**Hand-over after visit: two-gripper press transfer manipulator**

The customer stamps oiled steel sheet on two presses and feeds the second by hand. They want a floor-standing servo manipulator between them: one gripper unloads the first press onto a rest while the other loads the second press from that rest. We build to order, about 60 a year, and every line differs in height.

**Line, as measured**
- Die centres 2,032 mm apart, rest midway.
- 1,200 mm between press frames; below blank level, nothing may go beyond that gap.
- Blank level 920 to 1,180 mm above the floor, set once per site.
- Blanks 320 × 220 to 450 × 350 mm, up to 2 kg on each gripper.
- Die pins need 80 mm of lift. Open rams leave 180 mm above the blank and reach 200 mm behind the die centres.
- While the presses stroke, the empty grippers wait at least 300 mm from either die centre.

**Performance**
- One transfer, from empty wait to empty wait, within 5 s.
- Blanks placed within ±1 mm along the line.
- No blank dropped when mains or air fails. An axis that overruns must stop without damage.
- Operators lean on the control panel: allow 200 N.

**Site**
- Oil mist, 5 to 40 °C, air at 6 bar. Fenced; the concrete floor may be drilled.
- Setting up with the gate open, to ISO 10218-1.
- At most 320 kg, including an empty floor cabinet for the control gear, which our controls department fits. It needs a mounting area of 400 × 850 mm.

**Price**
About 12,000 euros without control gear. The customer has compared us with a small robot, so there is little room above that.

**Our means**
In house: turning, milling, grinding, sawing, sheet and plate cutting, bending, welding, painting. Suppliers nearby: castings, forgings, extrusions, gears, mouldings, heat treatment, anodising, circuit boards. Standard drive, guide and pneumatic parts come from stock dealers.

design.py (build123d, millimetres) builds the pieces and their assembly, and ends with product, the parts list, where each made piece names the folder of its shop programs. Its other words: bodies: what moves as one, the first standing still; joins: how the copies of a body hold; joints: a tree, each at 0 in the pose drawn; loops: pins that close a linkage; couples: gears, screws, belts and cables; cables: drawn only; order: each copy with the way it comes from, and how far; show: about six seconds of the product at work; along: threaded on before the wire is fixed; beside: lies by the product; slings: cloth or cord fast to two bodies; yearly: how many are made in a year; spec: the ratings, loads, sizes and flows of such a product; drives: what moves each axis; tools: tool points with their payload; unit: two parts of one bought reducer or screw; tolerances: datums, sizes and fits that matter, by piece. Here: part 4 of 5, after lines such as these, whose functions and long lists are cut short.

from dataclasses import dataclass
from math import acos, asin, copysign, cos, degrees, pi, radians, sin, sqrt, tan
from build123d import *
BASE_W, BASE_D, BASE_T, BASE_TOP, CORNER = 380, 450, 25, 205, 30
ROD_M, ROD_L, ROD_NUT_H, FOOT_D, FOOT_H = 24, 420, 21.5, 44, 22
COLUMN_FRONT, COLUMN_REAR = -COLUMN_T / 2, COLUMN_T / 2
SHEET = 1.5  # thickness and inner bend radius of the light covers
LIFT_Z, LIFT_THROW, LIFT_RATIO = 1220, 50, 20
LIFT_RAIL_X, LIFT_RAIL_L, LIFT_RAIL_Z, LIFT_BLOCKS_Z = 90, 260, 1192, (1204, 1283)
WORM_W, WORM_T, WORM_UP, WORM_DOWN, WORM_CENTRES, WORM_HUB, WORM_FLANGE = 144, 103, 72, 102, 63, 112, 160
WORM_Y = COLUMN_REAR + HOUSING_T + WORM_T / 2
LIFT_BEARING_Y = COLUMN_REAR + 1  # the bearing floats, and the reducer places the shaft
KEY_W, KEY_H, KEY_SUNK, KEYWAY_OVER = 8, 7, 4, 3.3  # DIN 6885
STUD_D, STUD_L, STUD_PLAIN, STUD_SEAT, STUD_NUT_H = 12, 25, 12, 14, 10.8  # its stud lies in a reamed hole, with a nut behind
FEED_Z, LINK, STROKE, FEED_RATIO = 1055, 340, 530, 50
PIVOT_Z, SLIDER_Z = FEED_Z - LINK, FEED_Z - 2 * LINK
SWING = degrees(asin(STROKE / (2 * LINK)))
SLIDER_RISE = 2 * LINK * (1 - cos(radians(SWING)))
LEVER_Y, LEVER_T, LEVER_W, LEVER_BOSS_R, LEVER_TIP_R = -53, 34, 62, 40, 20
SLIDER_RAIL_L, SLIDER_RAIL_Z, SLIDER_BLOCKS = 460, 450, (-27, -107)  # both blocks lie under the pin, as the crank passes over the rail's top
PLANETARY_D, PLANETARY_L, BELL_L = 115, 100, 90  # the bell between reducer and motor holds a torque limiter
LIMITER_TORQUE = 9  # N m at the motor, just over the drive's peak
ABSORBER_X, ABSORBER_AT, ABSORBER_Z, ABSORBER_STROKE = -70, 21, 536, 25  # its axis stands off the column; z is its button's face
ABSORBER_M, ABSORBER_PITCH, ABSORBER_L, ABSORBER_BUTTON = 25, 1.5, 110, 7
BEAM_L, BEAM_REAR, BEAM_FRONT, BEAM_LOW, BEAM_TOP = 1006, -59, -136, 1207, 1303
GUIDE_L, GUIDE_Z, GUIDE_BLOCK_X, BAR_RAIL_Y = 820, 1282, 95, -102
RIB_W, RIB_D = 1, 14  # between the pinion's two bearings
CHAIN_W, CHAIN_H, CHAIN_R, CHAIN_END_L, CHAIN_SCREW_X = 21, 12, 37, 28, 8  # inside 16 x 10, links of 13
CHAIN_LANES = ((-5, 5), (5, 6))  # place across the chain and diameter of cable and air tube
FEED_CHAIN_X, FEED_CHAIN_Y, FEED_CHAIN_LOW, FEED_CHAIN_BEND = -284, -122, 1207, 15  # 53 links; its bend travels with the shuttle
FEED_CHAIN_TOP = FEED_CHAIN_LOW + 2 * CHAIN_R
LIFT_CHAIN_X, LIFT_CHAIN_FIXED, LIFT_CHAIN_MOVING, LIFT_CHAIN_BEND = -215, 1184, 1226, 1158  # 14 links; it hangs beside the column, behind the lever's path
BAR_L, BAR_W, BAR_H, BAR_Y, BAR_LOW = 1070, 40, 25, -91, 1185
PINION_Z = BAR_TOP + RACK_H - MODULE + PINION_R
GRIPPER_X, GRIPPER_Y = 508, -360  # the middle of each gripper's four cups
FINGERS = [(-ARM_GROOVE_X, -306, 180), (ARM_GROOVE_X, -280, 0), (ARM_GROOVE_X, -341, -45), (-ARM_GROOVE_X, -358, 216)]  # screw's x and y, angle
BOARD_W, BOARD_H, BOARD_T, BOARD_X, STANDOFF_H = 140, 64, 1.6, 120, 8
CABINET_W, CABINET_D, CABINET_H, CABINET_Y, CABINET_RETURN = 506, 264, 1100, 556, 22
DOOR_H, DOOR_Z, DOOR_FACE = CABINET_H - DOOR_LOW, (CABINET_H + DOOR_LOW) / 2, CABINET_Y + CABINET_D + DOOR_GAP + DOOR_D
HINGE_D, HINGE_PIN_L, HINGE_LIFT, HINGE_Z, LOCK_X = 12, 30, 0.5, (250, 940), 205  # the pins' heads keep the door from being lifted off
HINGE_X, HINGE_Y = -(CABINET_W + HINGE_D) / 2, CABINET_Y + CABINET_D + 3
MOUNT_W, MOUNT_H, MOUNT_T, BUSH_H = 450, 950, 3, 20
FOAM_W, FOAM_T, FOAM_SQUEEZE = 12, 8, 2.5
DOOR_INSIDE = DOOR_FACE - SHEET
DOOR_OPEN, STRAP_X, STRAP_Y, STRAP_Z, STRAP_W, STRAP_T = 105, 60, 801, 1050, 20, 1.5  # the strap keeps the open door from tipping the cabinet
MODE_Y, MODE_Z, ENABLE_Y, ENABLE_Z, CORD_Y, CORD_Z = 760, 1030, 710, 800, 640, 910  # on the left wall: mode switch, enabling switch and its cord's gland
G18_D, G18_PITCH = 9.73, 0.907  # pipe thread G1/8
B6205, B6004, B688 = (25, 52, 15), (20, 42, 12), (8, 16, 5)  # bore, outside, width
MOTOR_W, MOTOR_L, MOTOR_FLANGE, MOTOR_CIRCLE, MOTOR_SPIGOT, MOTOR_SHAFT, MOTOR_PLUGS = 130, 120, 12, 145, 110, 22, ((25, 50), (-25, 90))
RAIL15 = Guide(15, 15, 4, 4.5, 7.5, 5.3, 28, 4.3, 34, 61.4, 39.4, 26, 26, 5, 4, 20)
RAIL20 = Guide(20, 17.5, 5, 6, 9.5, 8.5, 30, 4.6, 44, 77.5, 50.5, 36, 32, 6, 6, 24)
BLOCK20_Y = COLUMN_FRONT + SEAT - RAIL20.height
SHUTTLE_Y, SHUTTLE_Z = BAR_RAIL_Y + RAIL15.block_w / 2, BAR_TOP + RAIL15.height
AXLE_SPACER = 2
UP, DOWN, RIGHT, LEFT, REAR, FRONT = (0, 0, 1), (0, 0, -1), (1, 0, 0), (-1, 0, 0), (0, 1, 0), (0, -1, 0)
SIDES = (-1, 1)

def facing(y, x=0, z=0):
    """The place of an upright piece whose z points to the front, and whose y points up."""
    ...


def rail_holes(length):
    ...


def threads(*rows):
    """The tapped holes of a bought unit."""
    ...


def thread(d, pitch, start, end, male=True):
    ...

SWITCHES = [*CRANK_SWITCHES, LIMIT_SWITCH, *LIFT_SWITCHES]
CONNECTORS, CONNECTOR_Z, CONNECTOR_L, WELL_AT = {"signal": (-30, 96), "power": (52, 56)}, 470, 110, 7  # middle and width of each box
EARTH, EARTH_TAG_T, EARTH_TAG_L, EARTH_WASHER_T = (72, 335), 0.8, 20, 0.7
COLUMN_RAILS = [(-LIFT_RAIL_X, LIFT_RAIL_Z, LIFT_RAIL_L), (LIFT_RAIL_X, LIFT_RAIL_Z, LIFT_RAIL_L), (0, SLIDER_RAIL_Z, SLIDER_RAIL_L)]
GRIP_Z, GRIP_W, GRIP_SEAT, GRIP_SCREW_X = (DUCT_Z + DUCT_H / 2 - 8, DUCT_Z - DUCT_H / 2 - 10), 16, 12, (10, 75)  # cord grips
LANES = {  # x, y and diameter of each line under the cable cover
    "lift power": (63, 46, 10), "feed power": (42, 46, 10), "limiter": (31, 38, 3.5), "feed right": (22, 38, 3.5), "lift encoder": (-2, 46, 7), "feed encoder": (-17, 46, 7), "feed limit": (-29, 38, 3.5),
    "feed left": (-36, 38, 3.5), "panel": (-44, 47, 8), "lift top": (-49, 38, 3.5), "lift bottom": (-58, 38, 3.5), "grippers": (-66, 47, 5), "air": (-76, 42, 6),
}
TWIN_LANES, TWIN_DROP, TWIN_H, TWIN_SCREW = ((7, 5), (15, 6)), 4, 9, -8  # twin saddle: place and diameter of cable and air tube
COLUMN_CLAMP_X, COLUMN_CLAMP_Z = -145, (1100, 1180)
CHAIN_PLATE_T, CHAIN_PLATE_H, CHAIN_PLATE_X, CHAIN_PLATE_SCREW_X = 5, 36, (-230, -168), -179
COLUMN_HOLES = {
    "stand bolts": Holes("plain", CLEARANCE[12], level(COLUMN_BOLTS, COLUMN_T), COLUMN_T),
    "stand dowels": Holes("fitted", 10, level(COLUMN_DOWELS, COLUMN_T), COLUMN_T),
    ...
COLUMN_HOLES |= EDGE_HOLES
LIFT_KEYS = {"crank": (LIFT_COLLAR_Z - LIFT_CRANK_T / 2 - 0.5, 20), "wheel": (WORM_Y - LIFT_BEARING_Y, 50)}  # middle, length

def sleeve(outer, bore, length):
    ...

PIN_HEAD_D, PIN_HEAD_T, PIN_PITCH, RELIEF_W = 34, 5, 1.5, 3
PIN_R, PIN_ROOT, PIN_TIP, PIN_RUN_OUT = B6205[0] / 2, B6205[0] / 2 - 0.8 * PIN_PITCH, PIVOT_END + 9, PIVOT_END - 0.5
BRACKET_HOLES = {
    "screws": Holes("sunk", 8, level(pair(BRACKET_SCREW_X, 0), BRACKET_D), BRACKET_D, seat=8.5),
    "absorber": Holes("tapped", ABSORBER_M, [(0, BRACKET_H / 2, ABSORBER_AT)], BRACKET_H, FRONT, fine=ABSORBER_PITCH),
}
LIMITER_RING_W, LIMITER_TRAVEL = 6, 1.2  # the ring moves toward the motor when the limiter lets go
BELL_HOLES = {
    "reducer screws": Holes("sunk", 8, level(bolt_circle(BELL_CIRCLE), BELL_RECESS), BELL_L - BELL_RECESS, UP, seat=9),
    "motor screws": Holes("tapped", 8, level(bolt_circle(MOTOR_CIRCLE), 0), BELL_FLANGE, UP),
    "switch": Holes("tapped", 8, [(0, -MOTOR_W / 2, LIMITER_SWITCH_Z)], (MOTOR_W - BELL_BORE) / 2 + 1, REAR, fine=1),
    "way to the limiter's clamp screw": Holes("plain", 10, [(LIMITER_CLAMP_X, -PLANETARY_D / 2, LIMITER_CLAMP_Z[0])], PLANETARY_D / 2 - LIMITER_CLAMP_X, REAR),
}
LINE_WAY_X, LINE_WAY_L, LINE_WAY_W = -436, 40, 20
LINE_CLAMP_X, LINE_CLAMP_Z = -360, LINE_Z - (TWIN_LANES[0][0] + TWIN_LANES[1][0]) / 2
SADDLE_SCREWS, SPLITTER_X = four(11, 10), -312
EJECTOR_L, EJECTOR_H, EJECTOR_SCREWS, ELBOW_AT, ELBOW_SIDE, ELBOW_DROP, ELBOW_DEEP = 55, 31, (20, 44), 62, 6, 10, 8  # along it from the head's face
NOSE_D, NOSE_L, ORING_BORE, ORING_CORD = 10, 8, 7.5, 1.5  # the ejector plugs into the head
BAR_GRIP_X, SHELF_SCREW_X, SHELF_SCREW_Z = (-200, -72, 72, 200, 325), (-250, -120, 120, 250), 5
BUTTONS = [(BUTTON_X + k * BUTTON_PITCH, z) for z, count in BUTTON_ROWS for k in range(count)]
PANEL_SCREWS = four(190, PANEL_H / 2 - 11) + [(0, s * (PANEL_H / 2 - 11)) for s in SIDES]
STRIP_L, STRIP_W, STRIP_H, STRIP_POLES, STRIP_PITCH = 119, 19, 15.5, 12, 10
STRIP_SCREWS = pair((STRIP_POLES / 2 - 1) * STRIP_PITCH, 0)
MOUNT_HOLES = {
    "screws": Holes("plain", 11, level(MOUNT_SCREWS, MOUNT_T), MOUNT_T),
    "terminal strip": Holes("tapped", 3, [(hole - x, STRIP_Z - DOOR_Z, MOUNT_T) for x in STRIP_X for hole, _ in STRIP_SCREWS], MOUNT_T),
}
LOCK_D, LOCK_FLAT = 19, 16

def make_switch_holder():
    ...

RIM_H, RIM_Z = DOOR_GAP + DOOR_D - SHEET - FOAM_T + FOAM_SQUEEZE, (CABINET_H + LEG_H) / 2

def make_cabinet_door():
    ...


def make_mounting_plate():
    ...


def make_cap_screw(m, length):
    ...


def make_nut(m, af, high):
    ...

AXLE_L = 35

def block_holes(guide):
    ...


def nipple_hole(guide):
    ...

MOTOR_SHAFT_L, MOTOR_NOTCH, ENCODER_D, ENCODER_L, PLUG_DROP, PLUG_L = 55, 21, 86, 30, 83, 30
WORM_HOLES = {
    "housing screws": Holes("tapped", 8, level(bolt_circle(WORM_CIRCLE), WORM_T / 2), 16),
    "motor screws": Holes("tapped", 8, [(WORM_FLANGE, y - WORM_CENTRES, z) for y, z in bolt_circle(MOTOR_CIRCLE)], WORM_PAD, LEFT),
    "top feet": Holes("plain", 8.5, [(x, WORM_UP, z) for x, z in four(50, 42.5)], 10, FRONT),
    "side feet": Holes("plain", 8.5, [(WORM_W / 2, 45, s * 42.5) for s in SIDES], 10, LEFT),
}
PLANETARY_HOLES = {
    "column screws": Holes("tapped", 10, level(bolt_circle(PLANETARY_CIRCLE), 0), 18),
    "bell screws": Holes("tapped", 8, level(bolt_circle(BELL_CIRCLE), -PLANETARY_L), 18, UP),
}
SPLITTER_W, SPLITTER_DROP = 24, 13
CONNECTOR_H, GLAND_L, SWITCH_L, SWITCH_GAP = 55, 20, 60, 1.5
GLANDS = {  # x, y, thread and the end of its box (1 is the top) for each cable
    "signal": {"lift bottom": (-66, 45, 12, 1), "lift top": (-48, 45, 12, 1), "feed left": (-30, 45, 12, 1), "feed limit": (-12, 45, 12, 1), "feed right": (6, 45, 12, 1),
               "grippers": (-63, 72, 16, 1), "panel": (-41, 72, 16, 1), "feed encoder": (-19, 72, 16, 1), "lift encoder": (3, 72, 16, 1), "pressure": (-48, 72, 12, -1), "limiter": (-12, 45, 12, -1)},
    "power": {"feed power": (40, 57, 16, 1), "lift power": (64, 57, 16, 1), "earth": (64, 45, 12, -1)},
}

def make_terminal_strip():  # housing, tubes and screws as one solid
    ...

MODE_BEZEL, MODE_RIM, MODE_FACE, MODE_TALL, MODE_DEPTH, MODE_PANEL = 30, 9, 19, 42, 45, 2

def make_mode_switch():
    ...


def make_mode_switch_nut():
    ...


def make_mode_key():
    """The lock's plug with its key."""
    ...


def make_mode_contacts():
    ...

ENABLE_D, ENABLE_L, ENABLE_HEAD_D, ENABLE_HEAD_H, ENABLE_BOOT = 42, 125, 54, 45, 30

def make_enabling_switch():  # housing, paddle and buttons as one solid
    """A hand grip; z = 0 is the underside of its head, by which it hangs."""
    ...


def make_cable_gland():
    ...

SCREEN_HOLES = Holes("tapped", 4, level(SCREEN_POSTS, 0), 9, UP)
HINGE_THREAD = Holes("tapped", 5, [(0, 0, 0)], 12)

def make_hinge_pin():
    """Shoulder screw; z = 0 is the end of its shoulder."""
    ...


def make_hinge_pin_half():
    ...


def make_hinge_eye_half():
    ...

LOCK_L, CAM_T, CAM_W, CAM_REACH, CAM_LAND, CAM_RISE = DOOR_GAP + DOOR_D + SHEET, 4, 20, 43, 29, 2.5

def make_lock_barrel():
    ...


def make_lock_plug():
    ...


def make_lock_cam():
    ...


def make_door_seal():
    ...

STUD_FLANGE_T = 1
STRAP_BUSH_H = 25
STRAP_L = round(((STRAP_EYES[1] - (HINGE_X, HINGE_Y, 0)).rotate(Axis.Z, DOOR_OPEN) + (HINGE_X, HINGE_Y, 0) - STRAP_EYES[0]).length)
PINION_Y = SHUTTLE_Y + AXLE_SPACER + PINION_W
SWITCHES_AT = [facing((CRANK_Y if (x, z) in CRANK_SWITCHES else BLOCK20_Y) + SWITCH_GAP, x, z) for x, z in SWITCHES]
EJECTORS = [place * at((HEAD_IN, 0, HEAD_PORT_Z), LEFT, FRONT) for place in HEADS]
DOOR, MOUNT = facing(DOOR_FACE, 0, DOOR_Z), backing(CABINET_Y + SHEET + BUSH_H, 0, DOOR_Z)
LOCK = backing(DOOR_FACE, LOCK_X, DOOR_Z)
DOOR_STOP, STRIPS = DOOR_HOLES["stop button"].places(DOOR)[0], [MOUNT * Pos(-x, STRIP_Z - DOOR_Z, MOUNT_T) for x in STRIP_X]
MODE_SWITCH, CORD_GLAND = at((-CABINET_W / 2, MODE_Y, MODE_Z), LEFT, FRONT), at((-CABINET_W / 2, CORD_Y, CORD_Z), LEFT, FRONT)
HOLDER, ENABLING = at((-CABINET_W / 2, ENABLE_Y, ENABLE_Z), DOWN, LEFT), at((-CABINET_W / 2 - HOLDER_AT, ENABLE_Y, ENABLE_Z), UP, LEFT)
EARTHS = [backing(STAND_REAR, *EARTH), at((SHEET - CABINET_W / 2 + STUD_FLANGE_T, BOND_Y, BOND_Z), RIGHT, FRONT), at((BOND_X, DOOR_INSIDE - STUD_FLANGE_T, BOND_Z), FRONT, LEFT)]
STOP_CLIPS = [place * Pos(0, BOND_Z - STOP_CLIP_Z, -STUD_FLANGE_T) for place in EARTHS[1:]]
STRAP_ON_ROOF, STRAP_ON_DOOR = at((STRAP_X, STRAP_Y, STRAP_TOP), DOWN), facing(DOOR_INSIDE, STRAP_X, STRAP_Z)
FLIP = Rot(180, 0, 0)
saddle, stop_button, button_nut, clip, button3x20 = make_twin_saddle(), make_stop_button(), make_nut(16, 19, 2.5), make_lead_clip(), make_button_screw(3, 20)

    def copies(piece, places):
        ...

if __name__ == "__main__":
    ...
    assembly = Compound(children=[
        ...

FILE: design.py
        STRAP_ON_DOOR * Pos(0, 0, STRAP_T) * sleeve(12, 6.4, 1.6),  # Strap washer-1
        *copies(make_nut(6, 10, 5.2), [*[place * Pos(0, 0, EARTH_TAG_T + EARTH_WASHER_T) for place in EARTHS[1:]], STRAP_ON_DOOR * Pos(0, 0, STRAP_T + 1.6)]),  # Stud nut
        MOUNT * make_mounting_plate(),  # Mounting plate-1
        *copies(make_cap_screw(8, 16), MOUNT_HOLES["screws"].places(MOUNT)),  # Mounting plate screw
        *copies(make_terminal_strip(), STRIPS),  # Terminal strip
        *copies(button3x20, [place * Pos(x, y, STRIP_H) for place in STRIPS for x, y in STRIP_SCREWS]),  # Terminal strip screw
        MODE_SWITCH * make_mode_switch(),  # Mode switch-1
        MODE_SWITCH * Pos(0, 0, MODE_PANEL - SHEET) * make_mode_switch_nut(),  # Mode switch nut-1
        MODE_SWITCH * Rot(0, 0, 45) * make_mode_key(),  # Mode key-1
        MODE_SWITCH * make_mode_contacts(),  # Mode contacts-1
        HOLDER * make_switch_holder(),  # Switch holder-1
        ENABLING * make_enabling_switch(),  # Enabling switch-1

        CORD_GLAND * make_cable_gland(),  # Cord gland-1
        CORD_GLAND * Pos(0, 0, -SHEET) * FLIP * make_nut(16, 22, 5),  # Gland nut-1
        *copies(make_hinge_pin_half(), [Pos(HINGE_X, HINGE_Y, z) for z in HINGE_Z]),  # Hinge pin half
        *copies(make_hinge_eye_half(), [Pos(HINGE_X, HINGE_Y, z) for z in HINGE_Z]),  # Hinge eye half
        *copies(make_hinge_pin(), [Pos(HINGE_X, HINGE_Y, z) for z in HINGE_Z]),  # Hinge pin, thread lock
        DOOR * make_cabinet_door(),  # Cabinet door-1
        facing(DOOR_INSIDE, 0, RIM_Z) * make_door_seal(),  # Door seal-1
        LOCK * make_lock_barrel(),  # Lock barrel-1
        LOCK * make_lock_plug(),  # Lock plug-1
        LOCK * make_lock_cam(),  # Lock cam-1
        LOCK * Pos(0, 0, -SHEET) * FLIP * make_nut(LOCK_D, 22, 3),  # Lock nut-1
    ])


# ---------------------------------------------------------------- The product

ORANGE, DARK, GREY, CREAM, BEIGE = "#f08a12 paint", "#4d4d4d paint", "#7f7f7c paint", "#cfcdae paint", "#c9c9ad paint"
MILD, SHEET_STEEL, C45, ALLOY, LIGHT = "mild steel S235", "steel DC01", "steel C45", "alloy steel 42CrMo4", "aluminium 6061-T6"
BLACK, ZINC, ANODISED = "blackened steel", "zinc steel", "aluminium"
LIFT_SERVO, FEED_SERVO = [f"AC servo motor 130, 230 V 1 kW, 4.8 N m, 2000 rpm, safety-rated absolute encoder, thermal protector, 24 V brake {brake} N m" for brake in (8, 2)]
WORM_UNIT = f"worm gear reducer size 63, ratio {LIFT_RATIO}, hollow shaft 25, servo flange"
PLANETARY_UNIT = f"planetary reducer size 120, two stages, ratio {FEED_RATIO}, keyed input shaft {MOTOR_SHAFT}, 260 N m, 650 N m in an emergency stop, backlash 3 arcmin"
CUP_UNIT = "bellows suction cup 30 mm, 1.5 folds, nitrile, treaded for oiled sheet, M5 male, 24 N"
HINGE_UNIT = "weld-on hinge 12 x 60 with flags, for a screwed pin of 6, 30 kg a pair"
LOCK_UNIT = f"cam lock 19 x 25, ramped cam {CAM_REACH}, 2 keys, keyed alike"
MODE_UNIT = "panel key switch 22 mm, 2 positions, maintained, 1 NO + 1 NC"


def made(name, material, finish, **more):
    return {name: {"folder": name.lower().replace(" ", "_"), "material": material, "finish": finish, **more}}


def bought(name, what, finish=BLACK, **more):
    return {name: {"bought": what, "finish": finish, **more}}


def guide_unit(guide, length):
    return f"profile rail and carriage {guide.rail_w}, standard, {length} long, {11.4 if guide is RAIL15 else 17.8} kN"


def bought_rail(name, guide, length):
    return bought(name, guide_unit(guide, length), BLACK if guide is RAIL15 else "ground steel", material="bearing steel", grams=round(length * (1.45 if guide is RAIL15 else 2.21)))


def bought_block(name, guide, length):
    return bought(name, guide_unit(guide, length), "ground steel", material="bearing steel", grams=180 if guide is RAIL15 else 300, threads=threads(block_holes(guide), nipple_hole(guide)))


def bought_bearing(name, number):
    return bought(f"{name} inner ring", f"BEARING {number}", "ground steel") | bought(f"{name} outer ring", f"BEARING {number}", "ground steel")


def every(name, last, first=1):
    return [f"{name}-{k}" for k in range(first, last + 1)]


def one(*names):
    return [f"{name}-1" for name in names]


def joined(these, those, how):
    """Each of these to its own one of those, or all to the only one."""
    return [[a, those[k % len(those)], how] for k, a in enumerate(these)]


def middles(row):
    return [Vector(p) + Vector(row.into) * row.deep / 2 for p in row.points]


def put(copies, way=None, travel=0):
    return {"put": copies, "from": list(way), "travel": travel} if way else {"put": copies}


def axle_bearing(k):
    return [f"Axle bearing inner ring-{k}", f"Axle bearing outer ring-{k}"]


def group(name, steps, way, travel):
    return [{"group": name, "steps": steps}, put([f"@{name}"], way, travel)]


def slid_on(block, nipple, outward, way, travel):
    """A guide block gets its grease nipple, and is slid onto its rail."""
    return group(block.lower(), [put([block]), put([nipple], outward, 8)], way, travel)


def chain_end(k, way):
    return [put([f"Energy chain end-{k}"], way, 10), put(every("Chain screw", 2 * k, 2 * k - 1), way, 22)]


PIECES = {}
for entry in (
    made("Base plate", MILD, GREY), made("Back plate", MILD, GREY), made("Gusset", MILD, GREY),
    made("Foot", C45, BLACK, threads=thread(ROD_M, 3, 0, FOOT_H, male=False)),
    made("Column", MILD, DARK, threads=threads(COLUMN_HOLES["switches"])), made("Guard", SHEET_STEEL, ORANGE), made("Cable cover", SHEET_STEEL, DARK), made("Chain plate", MILD, DARK),
    made("Lift housing", LIGHT, DARK), made("Lift shaft", ALLOY, BLACK), made("Lift spacer", C45, BLACK), made("End washer", C45, BLACK),
    made("Lift crank", C45, BLACK), made("Carriage", C45, BLACK),
    made("Feed crank", C45, ORANGE), made("Lever", LIGHT, ORANGE), made("Joint cap", LIGHT, ANODISED), made("Pin spacer", C45, BLACK),
    made("Crank pin", ALLOY, BLACK, threads=thread(B6205[0], PIN_PITCH, PIN_RUN_OUT, PIN_TIP)),
    made("Slider plate", C45, BLACK), made("Slider pin", C45, BLACK), made("Pin washer", C45, BLACK), made("Striker", C45, BLACK),
    made("Absorber bracket", MILD, BLACK, threads=threads(BRACKET_HOLES["absorber"])),
    made("Backbone", MILD, ORANGE), made("Left end block", LIGHT, ORANGE), made("Right end block", LIGHT, ORANGE), made("Beam cover", SHEET_STEEL, ORANGE),
    made("Shuttle", LIGHT, ANODISED), made("Pinion", C45, BLACK), made("Fixed rack", C45, BLACK), made("Bar rack", C45, BLACK),
    made("Chain bracket", MILD, ZINC), made("Chain shelf", "aluminium 6063-T6", ANODISED),
    made("Feed bar", LIGHT, ANODISED), made("Hanger", C45, DARK), made("Bar head", LIGHT, ANODISED), made("Saddle", LIGHT, ANODISED), made("Clamp plate", LIGHT, ANODISED),
    made("Gripper arm", "aluminium 6063-T6", ANODISED), made("Finger", LIGHT, ANODISED), made("Cup stem", "brass C360", "nickel"),
    made("Panel lug", MILD, DARK), made("Panel arm", MILD, DARK), made("Panel back", MILD, DARK), made("Panel shell", SHEET_STEEL, BEIGE), made("Screen hood", MILD, BEIGE),
    made("Panel board", "FR4", "green plastic"),
    made("Cabinet body", SHEET_STEEL, CREAM), made("Cabinet deck", SHEET_STEEL, CREAM), made("Seal rim", SHEET_STEEL, CREAM), made("Inlet pan", SHEET_STEEL, CREAM), made("Cabinet door", SHEET_STEEL, CREAM),
    made("Cabinet foot", MILD, CREAM), made("Mounting plate", "galvanised steel DX51D", ZINC), made("Switch holder", SHEET_STEEL, CREAM),
    made("Motor bell", LIGHT, "#d9dcee paint", threads=threads(BELL_HOLES["switch"])), made("Foot cap", LIGHT, ANODISED),

    bought("Lift motor", LIFT_SERVO, "#d9dcee paint", grams=5700), bought("Lift motor rotor", LIFT_SERVO, "ground steel", grams=1800),
    bought("Feed motor", FEED_SERVO, "#d9dcee paint", grams=5700), bought("Feed motor rotor", FEED_SERVO, "ground steel", grams=1800),
    bought("Lift reducer", WORM_UNIT, "#eef0f2 paint", material="aluminium", grams=3700, threads=threads(WORM_HOLES["housing screws"], WORM_HOLES["motor screws"])),
    bought("Lift reducer worm", WORM_UNIT, "ground steel", material="steel", grams=900), bought("Lift reducer wheel", WORM_UNIT, "ground steel", material="steel and bronze", grams=1900),
    bought("Feed reducer", PLANETARY_UNIT, "#d9dcee paint", material="steel", grams=5500, threads=threads(*PLANETARY_HOLES.values())),
    bought("Feed reducer input", PLANETARY_UNIT, "ground steel", material="steel", grams=260), bought("Feed reducer output", PLANETARY_UNIT, "ground steel", material="steel", grams=2200),
    bought("Torque limiter", f"ball-detent torque limiter with elastomer coupling, backlash-free, set to {LIMITER_TORQUE} N m, keyed clamp hubs {MOTOR_SHAFT}, steel switch ring that moves {LIMITER_TRAVEL} mm", material="aluminium and steel", grams=500),
    bought_rail("Lift rail", RAIL20, LIFT_RAIL_L), bought_block("Lift block", RAIL20, LIFT_RAIL_L),
    bought_rail("Slider rail", RAIL20, SLIDER_RAIL_L), bought_block("Slider block", RAIL20, SLIDER_RAIL_L),
    bought_rail("Beam rail", RAIL15, GUIDE_L), bought_block("Beam block", RAIL15, GUIDE_L), bought_rail("Bar rail", RAIL15, GUIDE_L), bought_block("Bar block", RAIL15, GUIDE_L),
    bought_bearing("Lift bearing", 6205), bought_bearing("Pivot bearing", 6205), bought_bearing("Foot bearing", 6004), bought_bearing("Axle bearing", 688),
    *[bought(name, "needle cam follower CF12, roller 30 x 14, stud M12 x 1.5, 7.9 kN", "ground steel", material="bearing steel", grams=95, threads=thread(STUD_D, 1.5, -STUD_PLAIN, -STUD_L))
      for name in ("Lift follower", "Feed follower")],
    bought("Pivot lock nut", "bearing lock nut KM5, M25 x 1.5, self-locking", material="steel", grams=25, threads=thread(25, 1.5, 0, 7, male=False)),
    bought("Shock absorber", f"hydraulic shock absorber M{ABSORBER_M} x {ABSORBER_PITCH}, stroke {ABSORBER_STROKE}, 120 J, self-compensating, with stop and button", material="steel", grams=310,
           threads=thread(ABSORBER_M, ABSORBER_PITCH, ABSORBER_BUTTON + ABSORBER_STROKE, ABSORBER_BUTTON + ABSORBER_STROKE + ABSORBER_L)),
    bought("Absorber nut", f"thin lock nut M{ABSORBER_M} x {ABSORBER_PITCH}, 30 across flats", material="steel", grams=18, threads=thread(ABSORBER_M, ABSORBER_PITCH, 0, 8, male=False)),
    bought("Grease nipple", "grease nipple M6, DIN 71412 A, straight", ZINC, material="zinc steel", grams=3.1, threads=thread(6, 1, 0, -5.5)),
    bought("Elbow nipple", "grease nipple M4 for guide blocks, 90 degrees, swivelling", ZINC, material="steel", grams=2, threads=thread(4, 0.7, 0, -4)),
    *[bought(name, f"parallel key DIN6885 A {KEY_W} x {KEY_H} x {LIFT_KEYS[key][1]}, steel C45", "ground steel", material=C45) for name, key in (("Crank key", "crank"), ("Wheel key", "wheel"))],
    bought("Axle", f"low-head shoulder screw 8 x {AXLE_L}, M6, 12.9", material="steel", threads=thread(6, 1, -AXLE_L, -AXLE_L - 9)),
    bought("Axle spacer", f"spacer sleeve 8 x 10.5 x {AXLE_SPACER}, steel", ZINC, material="steel"),
    bought("Axle shim", f"shim ring 8 x 10.5 x {RIB_W}, steel", ZINC, material="steel"),
    bought("Energy chain end", f"end bracket with strain relief of an energy chain 10 x 16 inside, bend radius {CHAIN_R}", "black plastic", material="PA6", grams=6),

    bought("Suction cup fitting", CUP_UNIT, "nickel", material="brass", grams=2.2, threads=thread(5, 0.8, 0, 4.5)),
    bought("Suction cup", CUP_UNIT, "#d8d8d4 rubber", material="nitrile rubber", grams=1.5, flexible=True),
    bought("Tube barb", "barb fitting M5, 4 mm tube", "nickel", material="brass", threads=thread(5, 0.8, 0, -3)),
    bought("Vacuum fitting", "push-in pneumatic fitting G1/8, 6 mm tube, straight, 10 bar", "nickel", material="brass", grams=10, threads=thread(G18_D, G18_PITCH, 0, -6)),
    bought("Ejector", "vacuum ejector 40 l/min, 85% vacuum, plug-in nose 10, with 24 V 1 W valves (supply normally open, blow-off normally closed), non-return valve, filter and vacuum switch",
           "#9a9ca0 plastic", material="aluminium", grams=90),
    bought("Ejector O-ring", f"ORING {ORING_BORE}x{ORING_CORD}", "black rubber", material="nitrile rubber"),
    bought("Vacuum manifold", "push-in manifold, 6 mm tube to four 4 mm tubes", "#c8c8c8 plastic", material="PBT", grams=14),
    bought("Line splitter", "distributor for one 6 mm air tube and one 8-core cable, two ways", "#9a9ca0 plastic", material="PBT", grams=35),
    bought("Cord grip", "split cable entry bar with rubber inserts, thirteen lines", "black plastic", material="PA6", grams=70),
    *[bought(name, "twin saddle clamp for 5 and 6 mm", "black plastic", material="PA6", grams=3) for name in ("Bar cord grip", "Line clamp")],
    bought("Arm grommet", "rubber grommet for a bore of 26, cable 8", "black rubber", material="rubber"),
    bought("Slot grommet", f"oval rubber grommet for a slot of {LINE_WAY_W} x {LINE_WAY_L}", "black rubber", material="rubber"),
    bought("Filter regulator", "air filter regulator G1/4, 0.5 to 8.5 bar, with gauge and 24 V pressure switch", "#9a9ca0 paint", material="aluminium", grams=320),
    bought("Power connector", "heavy-duty connector size 16 on a box with three glands, keyed insert of 6 poles 400 V 40 A and 12 poles 10 A", "#9a9ca0 paint", material="aluminium", grams=480),
    bought("Signal connector", "heavy-duty connector size 16 on a terminal box with eleven glands, keyed insert of 72 poles, 24 V 10 A", "#9a9ca0 paint", material="aluminium", grams=720),
    bought("Terminal strip", f"feed-through terminal block in one moulding, {STRIP_POLES} poles at {STRIP_PITCH} pitch, 4 mm2, 24 V", "white plastic", material="PA6", grams=45),
    bought("Earth terminal", "ring lug M6, 2.5 mm2, tinned", "tin", material="copper"), bought("Earth lock washer", "toothed lock washer DIN6797 A M6", ZINC, material="spring steel"),
    bought("Proximity switch", "inductive proximity switch M8 x 1, 24 V PNP, 2 mm", "nickel", material="brass", grams=20, threads=thread(8, 1, 0, -SWITCH_L)),
    bought("Touch panel", "touch panel 4.3 inch, 24 V 5 W, rear mount", "#85857a plastic", material="ABS", grams=300, threads=threads(SCREEN_HOLES)),
    bought("Push button", "short push button 16 mm, black, momentary, 1 NO, 24 V 3 A", "#3a3a36 plastic", material="aluminium", grams=10, threads=thread(16, 1, 0, -15)),
    bought("Emergency stop button", "emergency stop button 16 mm, 30 mm head, twist release, 2 NC, 3 A", "#c0281e plastic", material="PA6", grams=25, threads=thread(16, 1, 0, -10)),
    bought("Mode switch", MODE_UNIT, "black plastic", material="PA6", grams=12, threads=thread(22, 1.5, -SHEET, -16)), bought("Mode key", MODE_UNIT, "chrome", material="zinc alloy", grams=24),
    bought("Mode switch nut", MODE_UNIT, "grey plastic", material="PA6", grams=2.5, threads=thread(22, 1.5, -MODE_PANEL, -MODE_PANEL - 5, male=False)),
    bought("Mode contacts", MODE_UNIT, "grey plastic", material="PA6", grams=31),
    bought("Enabling switch", "hand-held three-position enabling switch, IEC 60947-5-8, two channels, two jog buttons, 24 V 1 A, 5 m spiral cord", "#e0b818 plastic", material="PA6", grams=220),
    bought("Cord gland", "GLAND M16", "grey plastic"), bought("Gland nut", "lock nut M16 x 1.5 for a cable gland, 22 across flats", "grey plastic", material="PA6", threads=thread(16, 1.5, 0, 5, male=False)),
    bought("Button nut", "panel nut M16 x 1", "nickel", material="brass", threads=thread(16, 1, 0, 2.5, male=False)),
    bought("Standoff", f"male-female hexagon standoff M3 x {STANDOFF_H} + 4, 5.5 across flats, brass", "nickel", material="brass",
           threads=thread(3, 0.5, 0, -4) + thread(3, 0.5, STANDOFF_H, STANDOFF_H - 6, male=False)),
    bought("Slot nut", "T-slot nut for profile, slot 6, M5, steel", ZINC, material="steel", threads=thread(5, 0.8, 1.2, -3.6, male=False)),
    bought("Weld bush", f"weld bush M8 x {BUSH_H}, steel", CREAM, material=MILD, threads=thread(8, 1.25, 0, BUSH_H, male=False)),
    bought("Strap bush", f"weld bush M8 x {STRAP_BUSH_H}, outside 30, steel", CREAM, material=MILD, threads=thread(8, 1.25, 0, STRAP_BUSH_H, male=False)),
    bought("Hinge pin half", HINGE_UNIT, CREAM, material=MILD, threads=threads(HINGE_THREAD)), bought("Hinge eye half", HINGE_UNIT, CREAM, material=MILD),
    bought("Hinge pin, thread lock", f"shoulder screw 6 x {HINGE_PIN_L}, M5, ISO 7379, 12.9", material="alloy steel 12.9", grams=10.4, threads=thread(5, 0.8, -2.4, -9.5)),
    bought("Lock barrel", LOCK_UNIT, "chrome", material="zinc die-cast", threads=thread(LOCK_D, 1, 0, 0.2 - LOCK_L)), bought("Lock plug", LOCK_UNIT, ZINC, material="zinc die-cast"),
    bought("Lock cam", LOCK_UNIT, ZINC, material="steel"), bought("Lock nut", LOCK_UNIT, ZINC, material="steel", threads=thread(LOCK_D, 1, 0, 3, male=False)),
    bought("Door seal", f"self-adhesive EPDM foam seal {FOAM_W} x {FOAM_T}", "#555550 rubber", material="foam", grams=40),
    bought("Door strap", f"polyester webbing {STRAP_W} x {STRAP_T}, {STRAP_L} between two eyelets", "black fabric", material="polyester fabric", grams=15, flexible=True),
    *[bought(name, "self-adhesive cable clip 20 x 20 for 3.5 mm", "black plastic", material="PA6", grams=1) for name in ("Earth lead clip", "Stop lead clip")],
    bought("Weld stud", "weld stud M6 x 16, ISO 13918 PT, steel 4.8, copper plated", "copper plated steel", material=MILD, grams=3, threads=thread(6, 1, 2, 16)),

    bought("Levelling screw", f"ROD M{ROD_M}x{ROD_L}"), bought("Levelling nut", f"ISO4032 M{ROD_M}", ZINC), bought("Switch nut", "ISO4035 M8x1", "nickel"),
    bought("Strap washer", "ISO7089 M6", ZINC), bought("Stud nut", "ISO4032 M6", ZINC), bought("Axle washer", "ISO7089 M6", ZINC), bought("Axle nut, thread lock", "ISO4032 M6", ZINC), bought("Follower nut, thread lock", "ISO4032 M12x1.5", ZINC),
    bought("Clinch nut", "CLINCH M4", ZINC), bought("Chain nut", "ISO10511 M3", ZINC),
    *[bought(name, standard, finish) for standard, finish, names in (
        ("ISO2338 10x36", "ground steel", ["Column dowel"]), ("ISO2338 8x24", "ground steel", ["Housing dowel", "Backbone dowel"]), ("ISO2338 6x16", "ground steel", ["Hanger dowel"]),
        ("ISO4762 M4x16", BLACK, ["Beam rail screw", "Bar rail screw", "Bar block screw", "Bar grip screw", "Line clamp screw", "Foot cap screw"]), ("ISO4762 M4x25", BLACK, ["Bar rack screw"]), ("ISO4762 M4x40", ZINC, ["Ejector screw"]),
        ("ISO4762 M5x12", BLACK, ["Service screw", "Slider screw"]), ("ISO4762 M5x16", BLACK, ["Carriage screw", "Chain plate screw"]), ("ISO4762 M5x20", BLACK, ["Column rail screw", "Fixed rack screw", "Cord grip screw"]),
        ("ISO4762 M6x12", ZINC, ["Earth screw"]), ("ISO4762 M6x25", ZINC, ["Arm clamp screw"]), ("ISO4762 M6x50", ZINC, ["Saddle screw"]),
        ("ISO4762 M8x16", BLACK, ["Lug screw", "Mounting plate screw", "Strap screw"]), ("ISO4762 M8x25", BLACK, ["Motor screw", "End block screw"]), ("ISO4762 M8x30", BLACK, ["Hanger screw", "Striker screw, thread lock"]),
        ("ISO4762 M12x45", BLACK, ["Crank clamp screw, thread lock"]), ("ISO4762 M8x50", BLACK, ["Lift reducer screw", "Absorber bracket screw"]), ("ISO4762 M8x90", BLACK, ["Bell screw"]),
        ("ISO4762 M8x45", BLACK, ["Lift clamp screw, thread lock", "Slider pin screw, thread lock"]),
        ("ISO4762 M10x25", BLACK, ["Housing screw", "Feed reducer screw", "End screw, thread lock"]), ("ISO4762 M12x40", BLACK, ["Column bolt"]),
        ("ISO7380 M3x6", ZINC, ["Board screw"]), ("ISO7380 M3x20", ZINC, ["Chain screw", "Terminal strip screw"]),
        ("ISO7380 M4x10", BLACK, ["Shell screw", "Touch panel screw", "Chain bracket screw", "Shelf screw"]), ("ISO7380 M4x16", BLACK, ["Beam block screw"]),
        ("ISO7380 M5x10", BLACK, ["Guard screw", "Cable cover screw", "Beam cover screw"]), ("ISO7380 M5x16", ZINC, ["Finger screw", "Manifold screw", "Splitter screw"]),
        ("ISO10642 M5x16", ZINC, ["Stem screw, thread lock"]), ("ISO10642 M5x25", ZINC, ["Cap screw"]), ("ISO10642 M8x25", BLACK, ["Backbone screw, thread lock"]),
    ) for name in names],
):
    PIECES |= entry

GUIDE_SCREWS = len(rail_holes(GUIDE_L))
LIFT_RAIL_SCREWS, COLUMN_RAIL_SCREWS = len(rail_holes(LIFT_RAIL_L)), sum(len(rail_holes(length)) for _, _, length in COLUMN_RAILS)
BODIES = {
    "frame": one("Base plate"),
    "lift crank": one("Lift shaft", "Crank key", "Wheel key", "Lift crank", "Lift clamp screw, thread lock", "Lift follower", "Follower nut, thread lock", "Lift bearing inner ring", "Lift spacer", "End washer", "End screw, thread lock", "Lift reducer wheel"),
    "lift rotor": one("Lift motor rotor", "Lift reducer worm"),
    "beam": one("Carriage", "Backbone", "Beam rail", "Fixed rack", "Left end block", "Right end block", "Beam cover", "Line clamp", "Line clamp screw", "Slot grommet", "Chain bracket")
    + every("Lift block", 4) + every("Grease nipple", 4) + every("Carriage screw", 16) + every("Backbone dowel", 2) + every("Backbone screw, thread lock", 4)
    + every("Beam rail screw", GUIDE_SCREWS) + every("Fixed rack screw", 4) + every("End block screw", 4) + every("Beam cover screw", 8)
    + every("Chain bracket screw", 2) + every("Energy chain end", 3, 2) + every("Chain screw", 6, 3) + every("Chain nut", 2),
    "shuttle": one("Shuttle", "Axle", "Axle washer", "Axle nut, thread lock", "Axle spacer", "Axle shim") + every("Beam block", 2) + every("Bar block", 2) + every("Elbow nipple", 4)
    + every("Beam block screw", 8) + every("Bar block screw", 8) + every("Axle bearing inner ring", 2),
    "pinion": one("Pinion") + every("Axle bearing outer ring", 2),
    "bar": one("Feed bar", "Bar rail", "Bar rack", "Hanger", "Line splitter", "Splitter screw", "Chain shelf") + every("Bar rail screw", GUIDE_SCREWS) + every("Bar rack screw", 4) + every("Slot nut", 10)
    + every("Shelf screw", 4) + ["Energy chain end-4"] + every("Chain screw", 8, 7) + every("Chain nut", 4, 3) + every("Ejector screw", 4)
    + every("Bar cord grip", len(BAR_GRIP_X)) + every("Bar grip screw", len(BAR_GRIP_X))
    + [copy for name in ("Hanger dowel", "Hanger screw", "Bar head", "Ejector", "Ejector O-ring", "Vacuum fitting", "Saddle", "Clamp plate", "Gripper arm", "Vacuum manifold", "Manifold screw") for copy in every(name, 2)]
    + [copy for name in ("Saddle screw", "Arm clamp screw", "Finger", "Finger screw", "Cup stem", "Stem screw, thread lock", "Suction cup fitting", "Suction cup", "Tube barb") for copy in every(name, 8)],
    "feed crank": one("Feed reducer output", "Feed crank", "Crank clamp screw, thread lock", "Crank pin", "Pin spacer", "Pivot lock nut") + every("Pivot bearing inner ring", 2),
    "feed rotor": one("Feed motor rotor", "Torque limiter", "Feed reducer input"),
    "lever": one("Lever", "Feed follower", "Joint cap", "Foot cap") + ["Follower nut, thread lock-2"] + every("Cap screw", 4) + every("Foot cap screw", 4)
    + every("Pivot bearing outer ring", 2) + every("Foot bearing outer ring", 2),
    "slider": one("Slider plate", "Slider pin", "Pin washer", "Slider pin screw, thread lock", "Striker") + every("Slider block", 2) + every("Grease nipple", 6, 5) + every("Slider screw", 8)
    + every("Striker screw, thread lock", 2) + every("Foot bearing inner ring", 2),
    "door": one("Cabinet door", "Door seal", "Lock barrel", "Lock nut", "Strap washer") + every("Hinge eye half", 2)
    + every("Weld stud", 3, 2) + every("Stud nut", 3, 2) + ["Earth terminal-3", "Earth lock washer-3", "Earth lead clip-2", "Stop lead clip-2", "Emergency stop button-2", f"Button nut-{len(BUTTONS) + 2}"],
    "lock": one("Lock plug", "Lock cam"),
    "mode key": one("Mode key"),
}

JOINS = [
    # The back plate is welded along its rear and both ends; its front, where the column stands, has no bead
    *joined(one("Back plate") + every("Gusset", 2), one("Base plate"), "weld"), *joined(every("Gusset", 2), one("Back plate"), "weld"),
    *joined(one("Panel lug", "Panel back"), one("Panel arm"), "weld"), *joined(one("Screen hood"), one("Panel shell"), "weld"),
    *joined(every("Cabinet deck", 2) + every("Cabinet foot", 4) + every("Seal rim", 2) + one("Inlet pan", "Weld stud", "Switch holder") + every("Weld bush", 4) + every("Hinge pin half", 2), one("Cabinet body"), "weld"),
    *joined(every("Seal rim", 2), every("Cabinet deck", 2), "weld"), ["Seal rim-1", "Seal rim-2", "weld"], ["Strap bush-1", "Cabinet deck-2", "weld"],
    *joined(every("Hinge eye half", 2) + every("Weld stud", 3, 2), one("Cabinet door"), "weld"), *joined(one("Door seal"), one("Cabinet door"), "glue"),
    *joined(every("Earth lead clip", 2) + every("Stop lead clip", 2), one("Cabinet body", "Cabinet door"), "glue"),
    *joined(every("Column dowel", 2) + every("Housing dowel", 2), one("Column"), "press"), *joined(every("Backbone dowel", 2), one("Backbone"), "press"),
    *joined(every("Hanger dowel", 2), one("Feed bar"), "press"), *joined(every("Clinch nut", 6), one("Panel shell"), "press"),
    *joined(one("Arm grommet"), one("Panel arm"), "press"), *joined(one("Slot grommet"), one("Backbone"), "press"),
    *joined(one("Lift bearing inner ring"), one("Lift shaft"), "press"),
    *joined(one("Feed crank") + every("Pivot bearing inner ring", 2), one("Crank pin"), "press"), *joined(every("Foot bearing inner ring", 2), one("Slider pin"), "press"),
    *joined(every("Pivot bearing outer ring", 2) + every("Foot bearing outer ring", 2), one("Lever"), "press"), *joined(one("Lift bearing outer ring"), one("Lift housing"), "press"),
    *joined(every("Axle bearing outer ring", 2), one("Pinion"), "press"),
    ["Feed crank-1", "Feed reducer output-1", "clamp"], ["Lift crank-1", "Lift shaft-1", "clamp"], *joined(one("Feed motor rotor", "Feed reducer input"), one("Torque limiter"), "clamp"),
    ["Enabling switch-1", "Switch holder-1", "rests"],
]

HALF_STROKE, STATION = STROKE / 2, degrees(asin(GRIPPER_X / (2 * LINK)))  # at this angle a gripper stands over the middle rest
# The working height is set by hand, up to 135 lower or 190 higher, and locked between the levelling nuts; it is left as drawn
JOINTS = [
    {"name": "lift", "type": "hinge", "on": "frame", "moves": "lift crank", "at": [0, LIFT_BEARING_Y + B6205[2] / 2, LIFT_Z], "axis": REAR, "range": [0, 180]},
    {"name": "lift rotor", "type": "hinge", "on": "frame", "moves": "lift rotor", "at": [WORM_FLANGE, WORM_Y, LIFT_Z - WORM_CENTRES], "axis": RIGHT},
    {"name": "beam", "type": "slide", "on": "frame", "moves": "beam", "at": [LIFT_RAIL_X, BLOCK20_Y, LIFT_BLOCKS_Z[0]], "axis": UP, "range": [-2 * LIFT_THROW, 0]},
    {"name": "feed", "type": "hinge", "on": "frame", "moves": "feed crank", "at": [0, COLUMN_REAR, FEED_Z], "axis": FRONT, "range": [-SWING, SWING]},
    {"name": "feed rotor", "type": "hinge", "on": "frame", "moves": "feed rotor", "at": [0, COLUMN_REAR + PLANETARY_L + BELL_L, FEED_Z], "axis": FRONT},
    {"name": "lever", "type": "hinge", "on": "feed crank", "moves": "lever", "at": [0, LEVER_Y - LEVER_T / 2, PIVOT_Z], "axis": REAR, "range": [-2 * SWING, 2 * SWING]},
    {"name": "slider", "type": "slide", "on": "frame", "moves": "slider", "at": [0, BLOCK20_Y, SLIDER_Z], "axis": UP, "range": [0, SLIDER_RISE]},
    {"name": "shuttle", "type": "slide", "on": "beam", "moves": "shuttle", "at": [0, SHUTTLE_Y, GUIDE_Z], "axis": RIGHT, "range": [-HALF_STROKE, HALF_STROKE]},
    {"name": "bar", "type": "slide", "on": "shuttle", "moves": "bar", "at": [0, BAR_RAIL_Y, SHUTTLE_Z], "axis": RIGHT, "range": [-HALF_STROKE, HALF_STROKE]},
    {"name": "pinion", "type": "hinge", "on": "shuttle", "moves": "pinion", "at": [0, PINION_Y - B688[2], PINION_Z], "axis": FRONT},
    {"name": "lock", "type": "hinge", "on": "door", "moves": "lock", "at": [LOCK_X, DOOR_FACE, DOOR_Z], "axis": REAR, "range": [0, 90], "holds_by": ["Lock plug-1", "Lock barrel-1"]},
    {"name": "mode key", "type": "hinge", "on": "frame", "moves": "mode key", "at": [-CABINET_W / 2, MODE_Y, MODE_Z], "axis": LEFT, "range": [-90, 0], "holds_by": ["Mode key-1", "Mode switch-1"]},
    {"name": "door", "type": "hinge", "on": "frame", "moves": "door", "at": [HINGE_X, HINGE_Y, HINGE_Z[0]], "axis": UP, "range": [0, DOOR_OPEN], "after": {"lock": 90}, "holds_by": "hand"},
]

ORDER = [
    put(one("Base plate")), put(one("Back plate"), UP, 20), put(every("Gusset", 2), UP, 20),
    put(every("Levelling screw", 4), UP, BASE_TOP), put(every("Levelling nut", 8, 5), DOWN, BASE_TOP - BASE_T), put(every("Levelling nut", 4), UP, ROD_L - BASE_TOP + 5), put(every("Foot", 4), DOWN, 25),
    put(one("Column"), FRONT, 20), put(every("Column dowel", 2), FRONT, 40), put(every("Column bolt", 6), FRONT, 45),
    put(one("Slider rail"), FRONT, 20), put(every("Column rail screw", COLUMN_RAIL_SCREWS, 2 * LIFT_RAIL_SCREWS + 1), FRONT, 30),
    *slid_on("Slider block-1", "Grease nipple-5", DOWN, UP, 470), *slid_on("Slider block-2", "Grease nipple-6", UP, UP, 380),
    *group("absorber", [put(one("Absorber bracket")), put(one("Shock absorber"), UP, 100), put(one("Absorber nut"), UP, 55)], FRONT, 20), put(every("Absorber bracket screw", 2), FRONT, 60),
    put(every("Proximity switch", len(SWITCHES)), REAR, SWITCH_L), put(every("Switch nut", len(SWITCHES)), REAR, 40),
    put(one("Power connector", "Signal connector", "Filter regulator"), REAR, 20), put(every("Service screw", 10), REAR, 65),
    put(one("Chain plate"), REAR, 10), put(every("Chain plate screw", 2), REAR, 20), *chain_end(1, REAR), put(every("Line clamp", 3, 2), REAR, 10), put(every("Line clamp screw", 3, 2), REAR, 20),
    put(one("Earth terminal"), REAR, 10), put(one("Earth lock washer"), REAR, 10), put(one("Earth screw"), REAR, 15),
    *group("panel arm", [put(one("Panel lug")), put(one("Panel arm"), FRONT, 20), put(one("Panel back"), FRONT, 10)], UP, 100), put(every("Lug screw", 2), REAR, 20),

    *group("lift drive", [
        put(one("Lift housing")), put(one("Lift reducer", "Lift reducer worm", "Lift reducer wheel"), REAR, 10), put(every("Lift reducer screw", 4), FRONT, 70),
        *group("lift shaft", [
            put(one("Lift shaft")), put(one("Lift bearing inner ring", "Lift bearing outer ring"), REAR, 165), put(one("Lift spacer"), REAR, 150),
            put(one("Crank key", "Wheel key"), UP, 10)], FRONT, 165),
        put(one("End washer"), REAR, 10), put(one("End screw, thread lock"), REAR, 30)], REAR, 55),
    put(every("Housing dowel", 2), FRONT, 35), put(every("Housing screw", 4), FRONT, 40),
    *group("lift crank", [put(one("Lift crank")), put(one("Lift follower"), FRONT, 30), put(["Follower nut, thread lock-1"], REAR, 15)], FRONT, 30), put(one("Lift clamp screw, thread lock"), RIGHT, 55),
    put(one("Lift motor", "Lift motor rotor"), RIGHT, 60), put(every("Motor screw", 4), RIGHT, 30),

    put(one("Feed reducer", "Feed reducer input", "Feed reducer output"), REAR, 65), put(every("Feed reducer screw", 4), FRONT, 40),
    put(one("Torque limiter"), REAR, 35), put(one("Motor bell"), REAR, BELL_L), put(every("Bell screw", 4), REAR, 110),
    put(one("Feed motor", "Feed motor rotor"), REAR, 60), put(every("Motor screw", 8, 5), REAR, 30),
    put([f"Proximity switch-{len(SWITCHES) + 1}"], DOWN, 35), put([f"Switch nut-{len(SWITCHES) + 1}"], DOWN, 35),
    *group("slider", [put(one("Slider plate")), put(one("Striker"), REAR, 10), put(every("Striker screw, thread lock", 2), FRONT, 35)], FRONT, 30), put(every("Slider screw", 8), FRONT, 20),
    # The linkage is pressed together on the bench, one pin at a time; on the column it only slides onto the reducer's shaft and into the slider's pilot
    *group("linkage", [
        put(one("Feed crank")), put(one("Crank pin"), REAR, 80), put(one("Pin spacer"), FRONT, 50),
        *group("lever", [
            put(one("Lever")), *[put([f"{name} bearing inner ring-{k}", f"{name} bearing outer ring-{k}"], FRONT, 35) for name in ("Pivot", "Foot") for k in (1, 2)],
            put(one("Foot cap"), FRONT, 10), put(every("Foot cap screw", 4), FRONT, 20),
            put(one("Slider pin"), REAR, 35), put(one("Feed follower"), FRONT, 30), put(["Follower nut, thread lock-2"], REAR, 25)], FRONT, 50),
        put(one("Pivot lock nut"), FRONT, 15), put(one("Joint cap"), FRONT, 15), put(every("Cap screw", 4), FRONT, 30)], FRONT, 35),
    put(one("Crank clamp screw, thread lock"), LEFT, 60), put(one("Pin washer"), FRONT, 10), put(one("Slider pin screw, thread lock"), FRONT, 50),

    # Both lift rails are tightened and checked with a dial gauge before their blocks go on; the right blocks are the last to be tightened to the carriage
    put(every("Lift rail", 2), FRONT, 20), put(every("Column rail screw", 2 * LIFT_RAIL_SCREWS), FRONT, 30),
    *[step for k, (outward, travel) in enumerate(2 * [(DOWN, 170)] + 2 * [(UP, 90)], 1) for step in slid_on(f"Lift block-{k}", f"Grease nipple-{k}", outward, UP, travel)],
    put(one("Carriage"), FRONT, 25), put(every("Carriage screw", 16), FRONT, 30),
    *group("backbone", [
        put(one("Backbone")), put(every("Backbone dowel", 2), REAR, 15), put(one("Fixed rack"), FRONT, 10), put(every("Fixed rack screw", 4), REAR, 25),
        put(one("Slot grommet"), REAR, 15), put(one("Line clamp"), REAR, 10), put(one("Line clamp screw"), REAR, 20), *chain_end(2, REAR)], FRONT, 25),
    put(every("Backbone screw, thread lock", 4), FRONT, 30), put(one("Beam rail"), FRONT, 10), put(every("Beam rail screw", GUIDE_SCREWS), FRONT, 25),
    *slid_on("Beam block-1", "Elbow nipple-1", LEFT, LEFT, 350), *slid_on("Beam block-2", "Elbow nipple-2", RIGHT, RIGHT, 350),

    *group("bar", [
        put(one("Feed bar")), put(one("Bar rail"), UP, 10), put(every("Bar rail screw", GUIDE_SCREWS), UP, 25),
        put(one("Bar rack"), UP, 10), put(every("Bar rack screw", 4), DOWN, 35),
        *slid_on("Bar block-1", "Elbow nipple-3", LEFT, LEFT, 350), *slid_on("Bar block-2", "Elbow nipple-4", RIGHT, RIGHT, 350),
        put(every("Hanger dowel", 2), DOWN, 10), put(one("Hanger"), DOWN, 10), put(every("Hanger screw", 2), DOWN, 35),
        *group("shelf", [put(one("Chain shelf")), *chain_end(4, UP), put(every("Chain nut", 4, 3), DOWN, 10)], FRONT, 15), put(every("Shelf screw", 4), FRONT, 15),
        put(one("Line splitter"), DOWN, 30), put(one("Splitter screw"), DOWN, 25),
        put(every("Bar cord grip", len(BAR_GRIP_X)), DOWN, 10), put(every("Bar grip screw", len(BAR_GRIP_X)), DOWN, 20),
        *[step for k, side in enumerate(SIDES, 1) for step in (
            *group(f"head {k}", [put([f"Bar head-{k}"]), put([f"Vacuum fitting-{k}"], DOWN, 10)], UP, 25),
            put([f"Saddle-{k}"], DOWN, 10), put(every("Saddle screw", 4 * k, 4 * k - 3), DOWN, 60),
            *group(f"ejector {k}", [put([f"Ejector-{k}"]), put([f"Ejector O-ring-{k}"], (side, 0, 0), 8)], (-side, 0, 0), 10), put(every("Ejector screw", 2 * k, 2 * k - 1), UP, 45))],
        *group("shuttle", [
            put(one("Shuttle")),
            *group("pinion", [
                put(one("Pinion")), put(axle_bearing(1), REAR, 10), put(one("Axle shim"), FRONT, 10), put(axle_bearing(2), FRONT, 10),
                put(one("Axle"), REAR, 50), put(one("Axle spacer"), FRONT, 40)], REAR, 35),
            put(one("Axle washer"), FRONT, 12), put(one("Axle nut, thread lock"), FRONT, 12)], UP, 20),
        put(every("Bar block screw", 8), UP, 20)], FRONT, 40),
    put(every("Beam block screw", 8), FRONT, 20),
    *group("left end", [
        put(one("Left end block")), put(one("Chain bracket"), RIGHT, 10), put(every("Chain bracket screw", 2), RIGHT, 15), *chain_end(3, DOWN), put(every("Chain nut", 2), UP, 10)], FRONT, 70),
    put(one("Right end block"), FRONT, 70), put(every("End block screw", 4), REAR, 30), put(one("Beam cover"), FRONT, 80), put(every("Beam cover screw", 8), FRONT, 15),

    *[step for k in (1, 2) for step in (
        *group(f"gripper {k}", [
            put([f"Gripper arm-{k}"]), *[put([f"Slot nut-{n}"], FRONT, 100) for n in (4 * k - 3, 4 * k - 2, 4 * k - 1, 4 * k, 8 + k)],
            put([f"Vacuum manifold-{k}"], DOWN, 10), put([f"Manifold screw-{k}"], DOWN, 20),
            put(every("Finger", 4 * k, 4 * k - 3), UP, 10), put(every("Finger screw", 4 * k, 4 * k - 3), UP, 20),
            put(every("Cup stem", 4 * k, 4 * k - 3), DOWN, 10), put(every("Stem screw, thread lock", 4 * k, 4 * k - 3), UP, 20),
            *[put([f"Tube barb-{4 * k - 3 + n}"], (-cos(radians(angle)), -sin(radians(angle)), 0), 5) for n, (_, _, angle) in enumerate(FINGERS)],
            *[put([f"Suction cup fitting-{n}", f"Suction cup-{n}"], DOWN, 10) for n in range(4 * k - 3, 4 * k + 1)]], DOWN, 25),
        put([f"Clamp plate-{k}"], DOWN, 10), put(every("Arm clamp screw", 4 * k, 4 * k - 3), DOWN, 30))],

    put(one("Touch panel"), FRONT, 10), put(every("Touch panel screw", 4), REAR, 15),
    put(every("Standoff", 4), FRONT, 10), put(one("Panel board"), FRONT, 10), put(every("Board screw", 4), FRONT, 10),
    *group("panel shell", [
        put(one("Panel shell")), put(one("Screen hood"), REAR, 80),
        *[{"put": [f"Clinch nut-{k}"], "path": [[0, -5, 0], [0, 0, -z / 2], [0, 15, 0]]} for k, (_, z) in enumerate(PANEL_SCREWS, 1)],
        put(every("Push button", len(BUTTONS)), FRONT, 30), put(every("Button nut", len(BUTTONS)), REAR, 30),
        put(one("Emergency stop button"), LEFT, 35), put([f"Button nut-{len(BUTTONS) + 1}"], RIGHT, 35)], FRONT, 60),
    put(every("Shell screw", 6), REAR, 15),
    put(one("Arm grommet"), REAR, 25), put(every("Cord grip", 2), REAR, 10), put(every("Cord grip screw", 4), REAR, 60),
    put(one("Cable cover"), REAR, 50), put(every("Cable cover screw", 4), REAR, 15),
    {"put": one("Guard"), "path": [[0, 0, 230], [0, -300, 0]]}, put(every("Guard screw", 4), FRONT, 15), put(every("Guard screw", 6, 5), UP, 15),

    *group("cabinet", [
        put(one("Cabinet body")), put(["Cabinet deck-1"], DOWN, 110), put(["Cabinet deck-2"], UP, 25), {"put": one("Inlet pan"), "path": [[-40, 0, 0], [0, CABINET_D, 0]]},
        put(every("Cabinet foot", 4), DOWN, 10),
        put(every("Weld bush", 4), REAR, 10), {"put": one("Strap bush"), "path": [[0, 0, -30], [0, 100, 0]]}, put(one("Weld stud"), RIGHT, 10), put(every("Hinge pin half", 2) + one("Switch holder"), LEFT, 10),
        put(["Seal rim-1"], REAR, 20), put(["Seal rim-2"], REAR, 20),
        put(["Earth terminal-2"], RIGHT, 20), put(["Earth lock washer-2"], RIGHT, 20), put(["Stud nut-1"], RIGHT, 20),
        put(one("Mounting plate"), REAR, CABINET_D), put(every("Mounting plate screw", 4), REAR, 20), put(every("Terminal strip", 2), REAR, 10), put(every("Terminal strip screw", 4), REAR, 25),
        put(one("Mode switch", "Mode key"), LEFT, 20), put(one("Mode switch nut"), RIGHT, 20), put(one("Mode contacts"), RIGHT, 10),
        put(one("Cord gland"), LEFT, 10), put(one("Gland nut"), RIGHT, 10), put(one("Enabling switch"), UP, ENABLE_L + ENABLE_BOOT + 5),
        {"put": one("Earth lead clip", "Stop lead clip"), "path": [[40, 0, 0], [0, 100, 0]]}, {"put": one("Strap screw"), "path": [[0, 0, -30], [0, 100, 0]]},
        {"group": "door", "steps": [
            put(one("Cabinet door")), put(every("Hinge eye half", 2), LEFT, 10), put(every("Weld stud", 3, 2), FRONT, 10), put(one("Door seal"), FRONT, 25),
            put(["Earth terminal-3"], FRONT, 20), put(["Earth lock washer-3"], FRONT, 20), put(["Stud nut-2"], FRONT, 20), put(["Earth lead clip-2", "Stop lead clip-2"], FRONT, 10),
            put(["Emergency stop button-2"], REAR, 35), put([f"Button nut-{len(BUTTONS) + 2}"], FRONT, 35),
            put(one("Strap washer"), FRONT, 16), put(["Stud nut-3"], FRONT, 16),
            put(one("Lock barrel", "Lock plug"), REAR, 30), put(one("Lock nut"), FRONT, 25), put(one("Lock cam"), FRONT, 5)]},
        {"put": ["@door"], "path": [[0, 0, 1], [-18, 0, 0], [0, 40, 0]]},  # it is hung while open and unlocked
        put(every("Hinge pin, thread lock", 2), UP, 45),
        {"put": one("Door strap"), "in_place": "tied"}], REAR, 100),  # the strap's eyelets go under its screw and nut while the door stands open
]


def laid(body, corners, d):
    """Points and headings of a line that is tied down along these corners, with bends of more than three diameters."""
    corners = [Vector(c) for c in corners]
    ways = [(b - a).normalized() for a, b in zip(corners, corners[1:])]
    points = [(corners[0], ways[0])]
    for corner, before, after in zip(corners[1:], ways, ways[1:]):
        lead = 3.3 * d * tan(radians(before.get_angle(after)) / 2)
        points += [(corner - before * lead, before), (corner + after * lead, after)]
    return [[body, [round(v, 2) for v in p], [round(v, 4) for v in way]] for p, way in [*points, (corners[-1], ways[-1])]]


def cable(d, finish, corners, body="frame"):
    return {"d": d, "finish": finish, "through": laid(body, corners, d)}


def plug_of(motor, k):
    x, back = MOTOR_PLUGS[k]
    return (motor * Pos(x, -PLUG_DROP, PLUG_L - back)).position


def below_stud(k, drop):
    return list((EARTHS[k] * Pos(0, drop, 2.4)).position)


def in_a_clip(k, rise):
    return (STOP_CLIPS[k] * Pos(0, -rise, STUD_FLANGE_T + 2.4)).position


def pole(strip, k, side):
    return (STRIPS[strip] * Pos(((STRIP_POLES - 1) / 2 - k) * STRIP_PITCH, side * STRIP_W / 2, 4)).position


def gland(lane):
    x, y, _, end = (GLANDS["signal"] | GLANDS["power"])[lane]
    return Vector(x, y, CONNECTOR_Z + end * (CONNECTOR_L / 2 + GLAND_L))


def down_the_cover(lane):
    """Through the cable cover and its two grips, and on into its gland."""
    x, y, _ = LANES[lane]
    return [(x, y, GRIP_Z[0] + 30), (x, y, GRIP_Z[1] - 19), gland(lane) + (0, 0, 13), gland(lane)]


def lift_chain(across=0):
    x, rear = LIFT_CHAIN_X + across, COLUMN_REAR + CHAIN_PLATE_T + CHAIN_H / 2
    return [["frame", [x, rear, LIFT_CHAIN_FIXED - CHAIN_END_L / 2], DOWN], ["frame", [x, rear, LIFT_CHAIN_BEND], DOWN], ["frame", [x, rear - CHAIN_R, LIFT_CHAIN_BEND - CHAIN_R], FRONT],
            ["beam", [x, rear - 2 * CHAIN_R, LIFT_CHAIN_MOVING - CHAIN_END_L / 2], UP]]


def feed_chain(across=0):
    x, y = FEED_CHAIN_X + CHAIN_END_L / 2, FEED_CHAIN_Y - across
    return [["beam", [x, y, FEED_CHAIN_TOP], RIGHT], ["shuttle", [FEED_CHAIN_BEND, y, FEED_CHAIN_TOP], RIGHT], ["shuttle", [FEED_CHAIN_BEND + CHAIN_R, y, FEED_CHAIN_LOW + CHAIN_R], DOWN],
            ["shuttle", [FEED_CHAIN_BEND, y, FEED_CHAIN_LOW], LEFT], ["bar", [x, y, FEED_CHAIN_LOW], LEFT]]


def to_the_bar(finish, start, lane, arch):
    """Up the column's back, through the lift chain, behind the backbone and through its grommet, through the feed chain to the splitter."""
    (beside, d), across = TWIN_LANES[lane], CHAIN_LANES[lane][0]
    up, down, z, far = (COLUMN_CLAMP_X - beside, COLUMN_REAR + TWIN_DROP), lift_chain(across), LINE_CLAMP_Z + beside, FEED_CHAIN_Y - across
    (x, rear, low), (_, front, high), turn, near = down[0][1], down[-1][1], LINE_WAY_X - 4, BEAM_REAR + TWIN_DROP
    return {"d": d, "finish": finish, "through": [
        *laid("frame", [*start, (*up, COLUMN_CLAMP_Z[0] - 20), (*up, arch), (x, rear, arch), (x, rear, low + CHAIN_END_L)], d), *down,
        *laid("beam", [(x, front, high + CHAIN_END_L), (x, front, z), (-262, near + 7, z), (LINE_CLAMP_X + 20, near, z), (LINE_CLAMP_X - 15, near, z), (turn, near + 9, z), (turn, FEED_CHAIN_Y, z),
                       (turn + 55, FEED_CHAIN_Y, z), (FEED_CHAIN_X - 40, far, FEED_CHAIN_TOP), (FEED_CHAIN_X - CHAIN_END_L / 2, far, FEED_CHAIN_TOP)], d),
        *feed_chain(across), ["bar", [SPLITTER_X + SPLITTER_W / 2, far, FEED_CHAIN_LOW], LEFT]]}


def to_an_ejector(finish, side, lane):
    """Under the bar, and up through it to the floor of an elbow."""
    d, y = TWIN_LANES[lane][1], BAR_Y + TWIN_LANES[lane if side > 0 else 1 - lane][0]
    port, z = (EJECTORS[side > 0] * Pos(-SIDES[lane] * ELBOW_SIDE, -ELBOW_DROP, ELBOW_AT)).position, BAR_LOW - TWIN_DROP
    low = z - 3 * d - 3
    return cable(d, finish, [(SPLITTER_X + side * SPLITTER_W / 2, y, z), (side * 340, y, z), (side * 390, port.Y, low), (port.X, port.Y, low), port + (0, 0, ELBOW_DEEP)], "bar")


def from_a_switch(k, corners, lane):
    return cable(3.5, LEAD, [(SWITCHES_AT[k] * Pos(0, 0, -SWITCH_L)).position, *corners, *down_the_cover(lane)[lane == "feed limit":]])
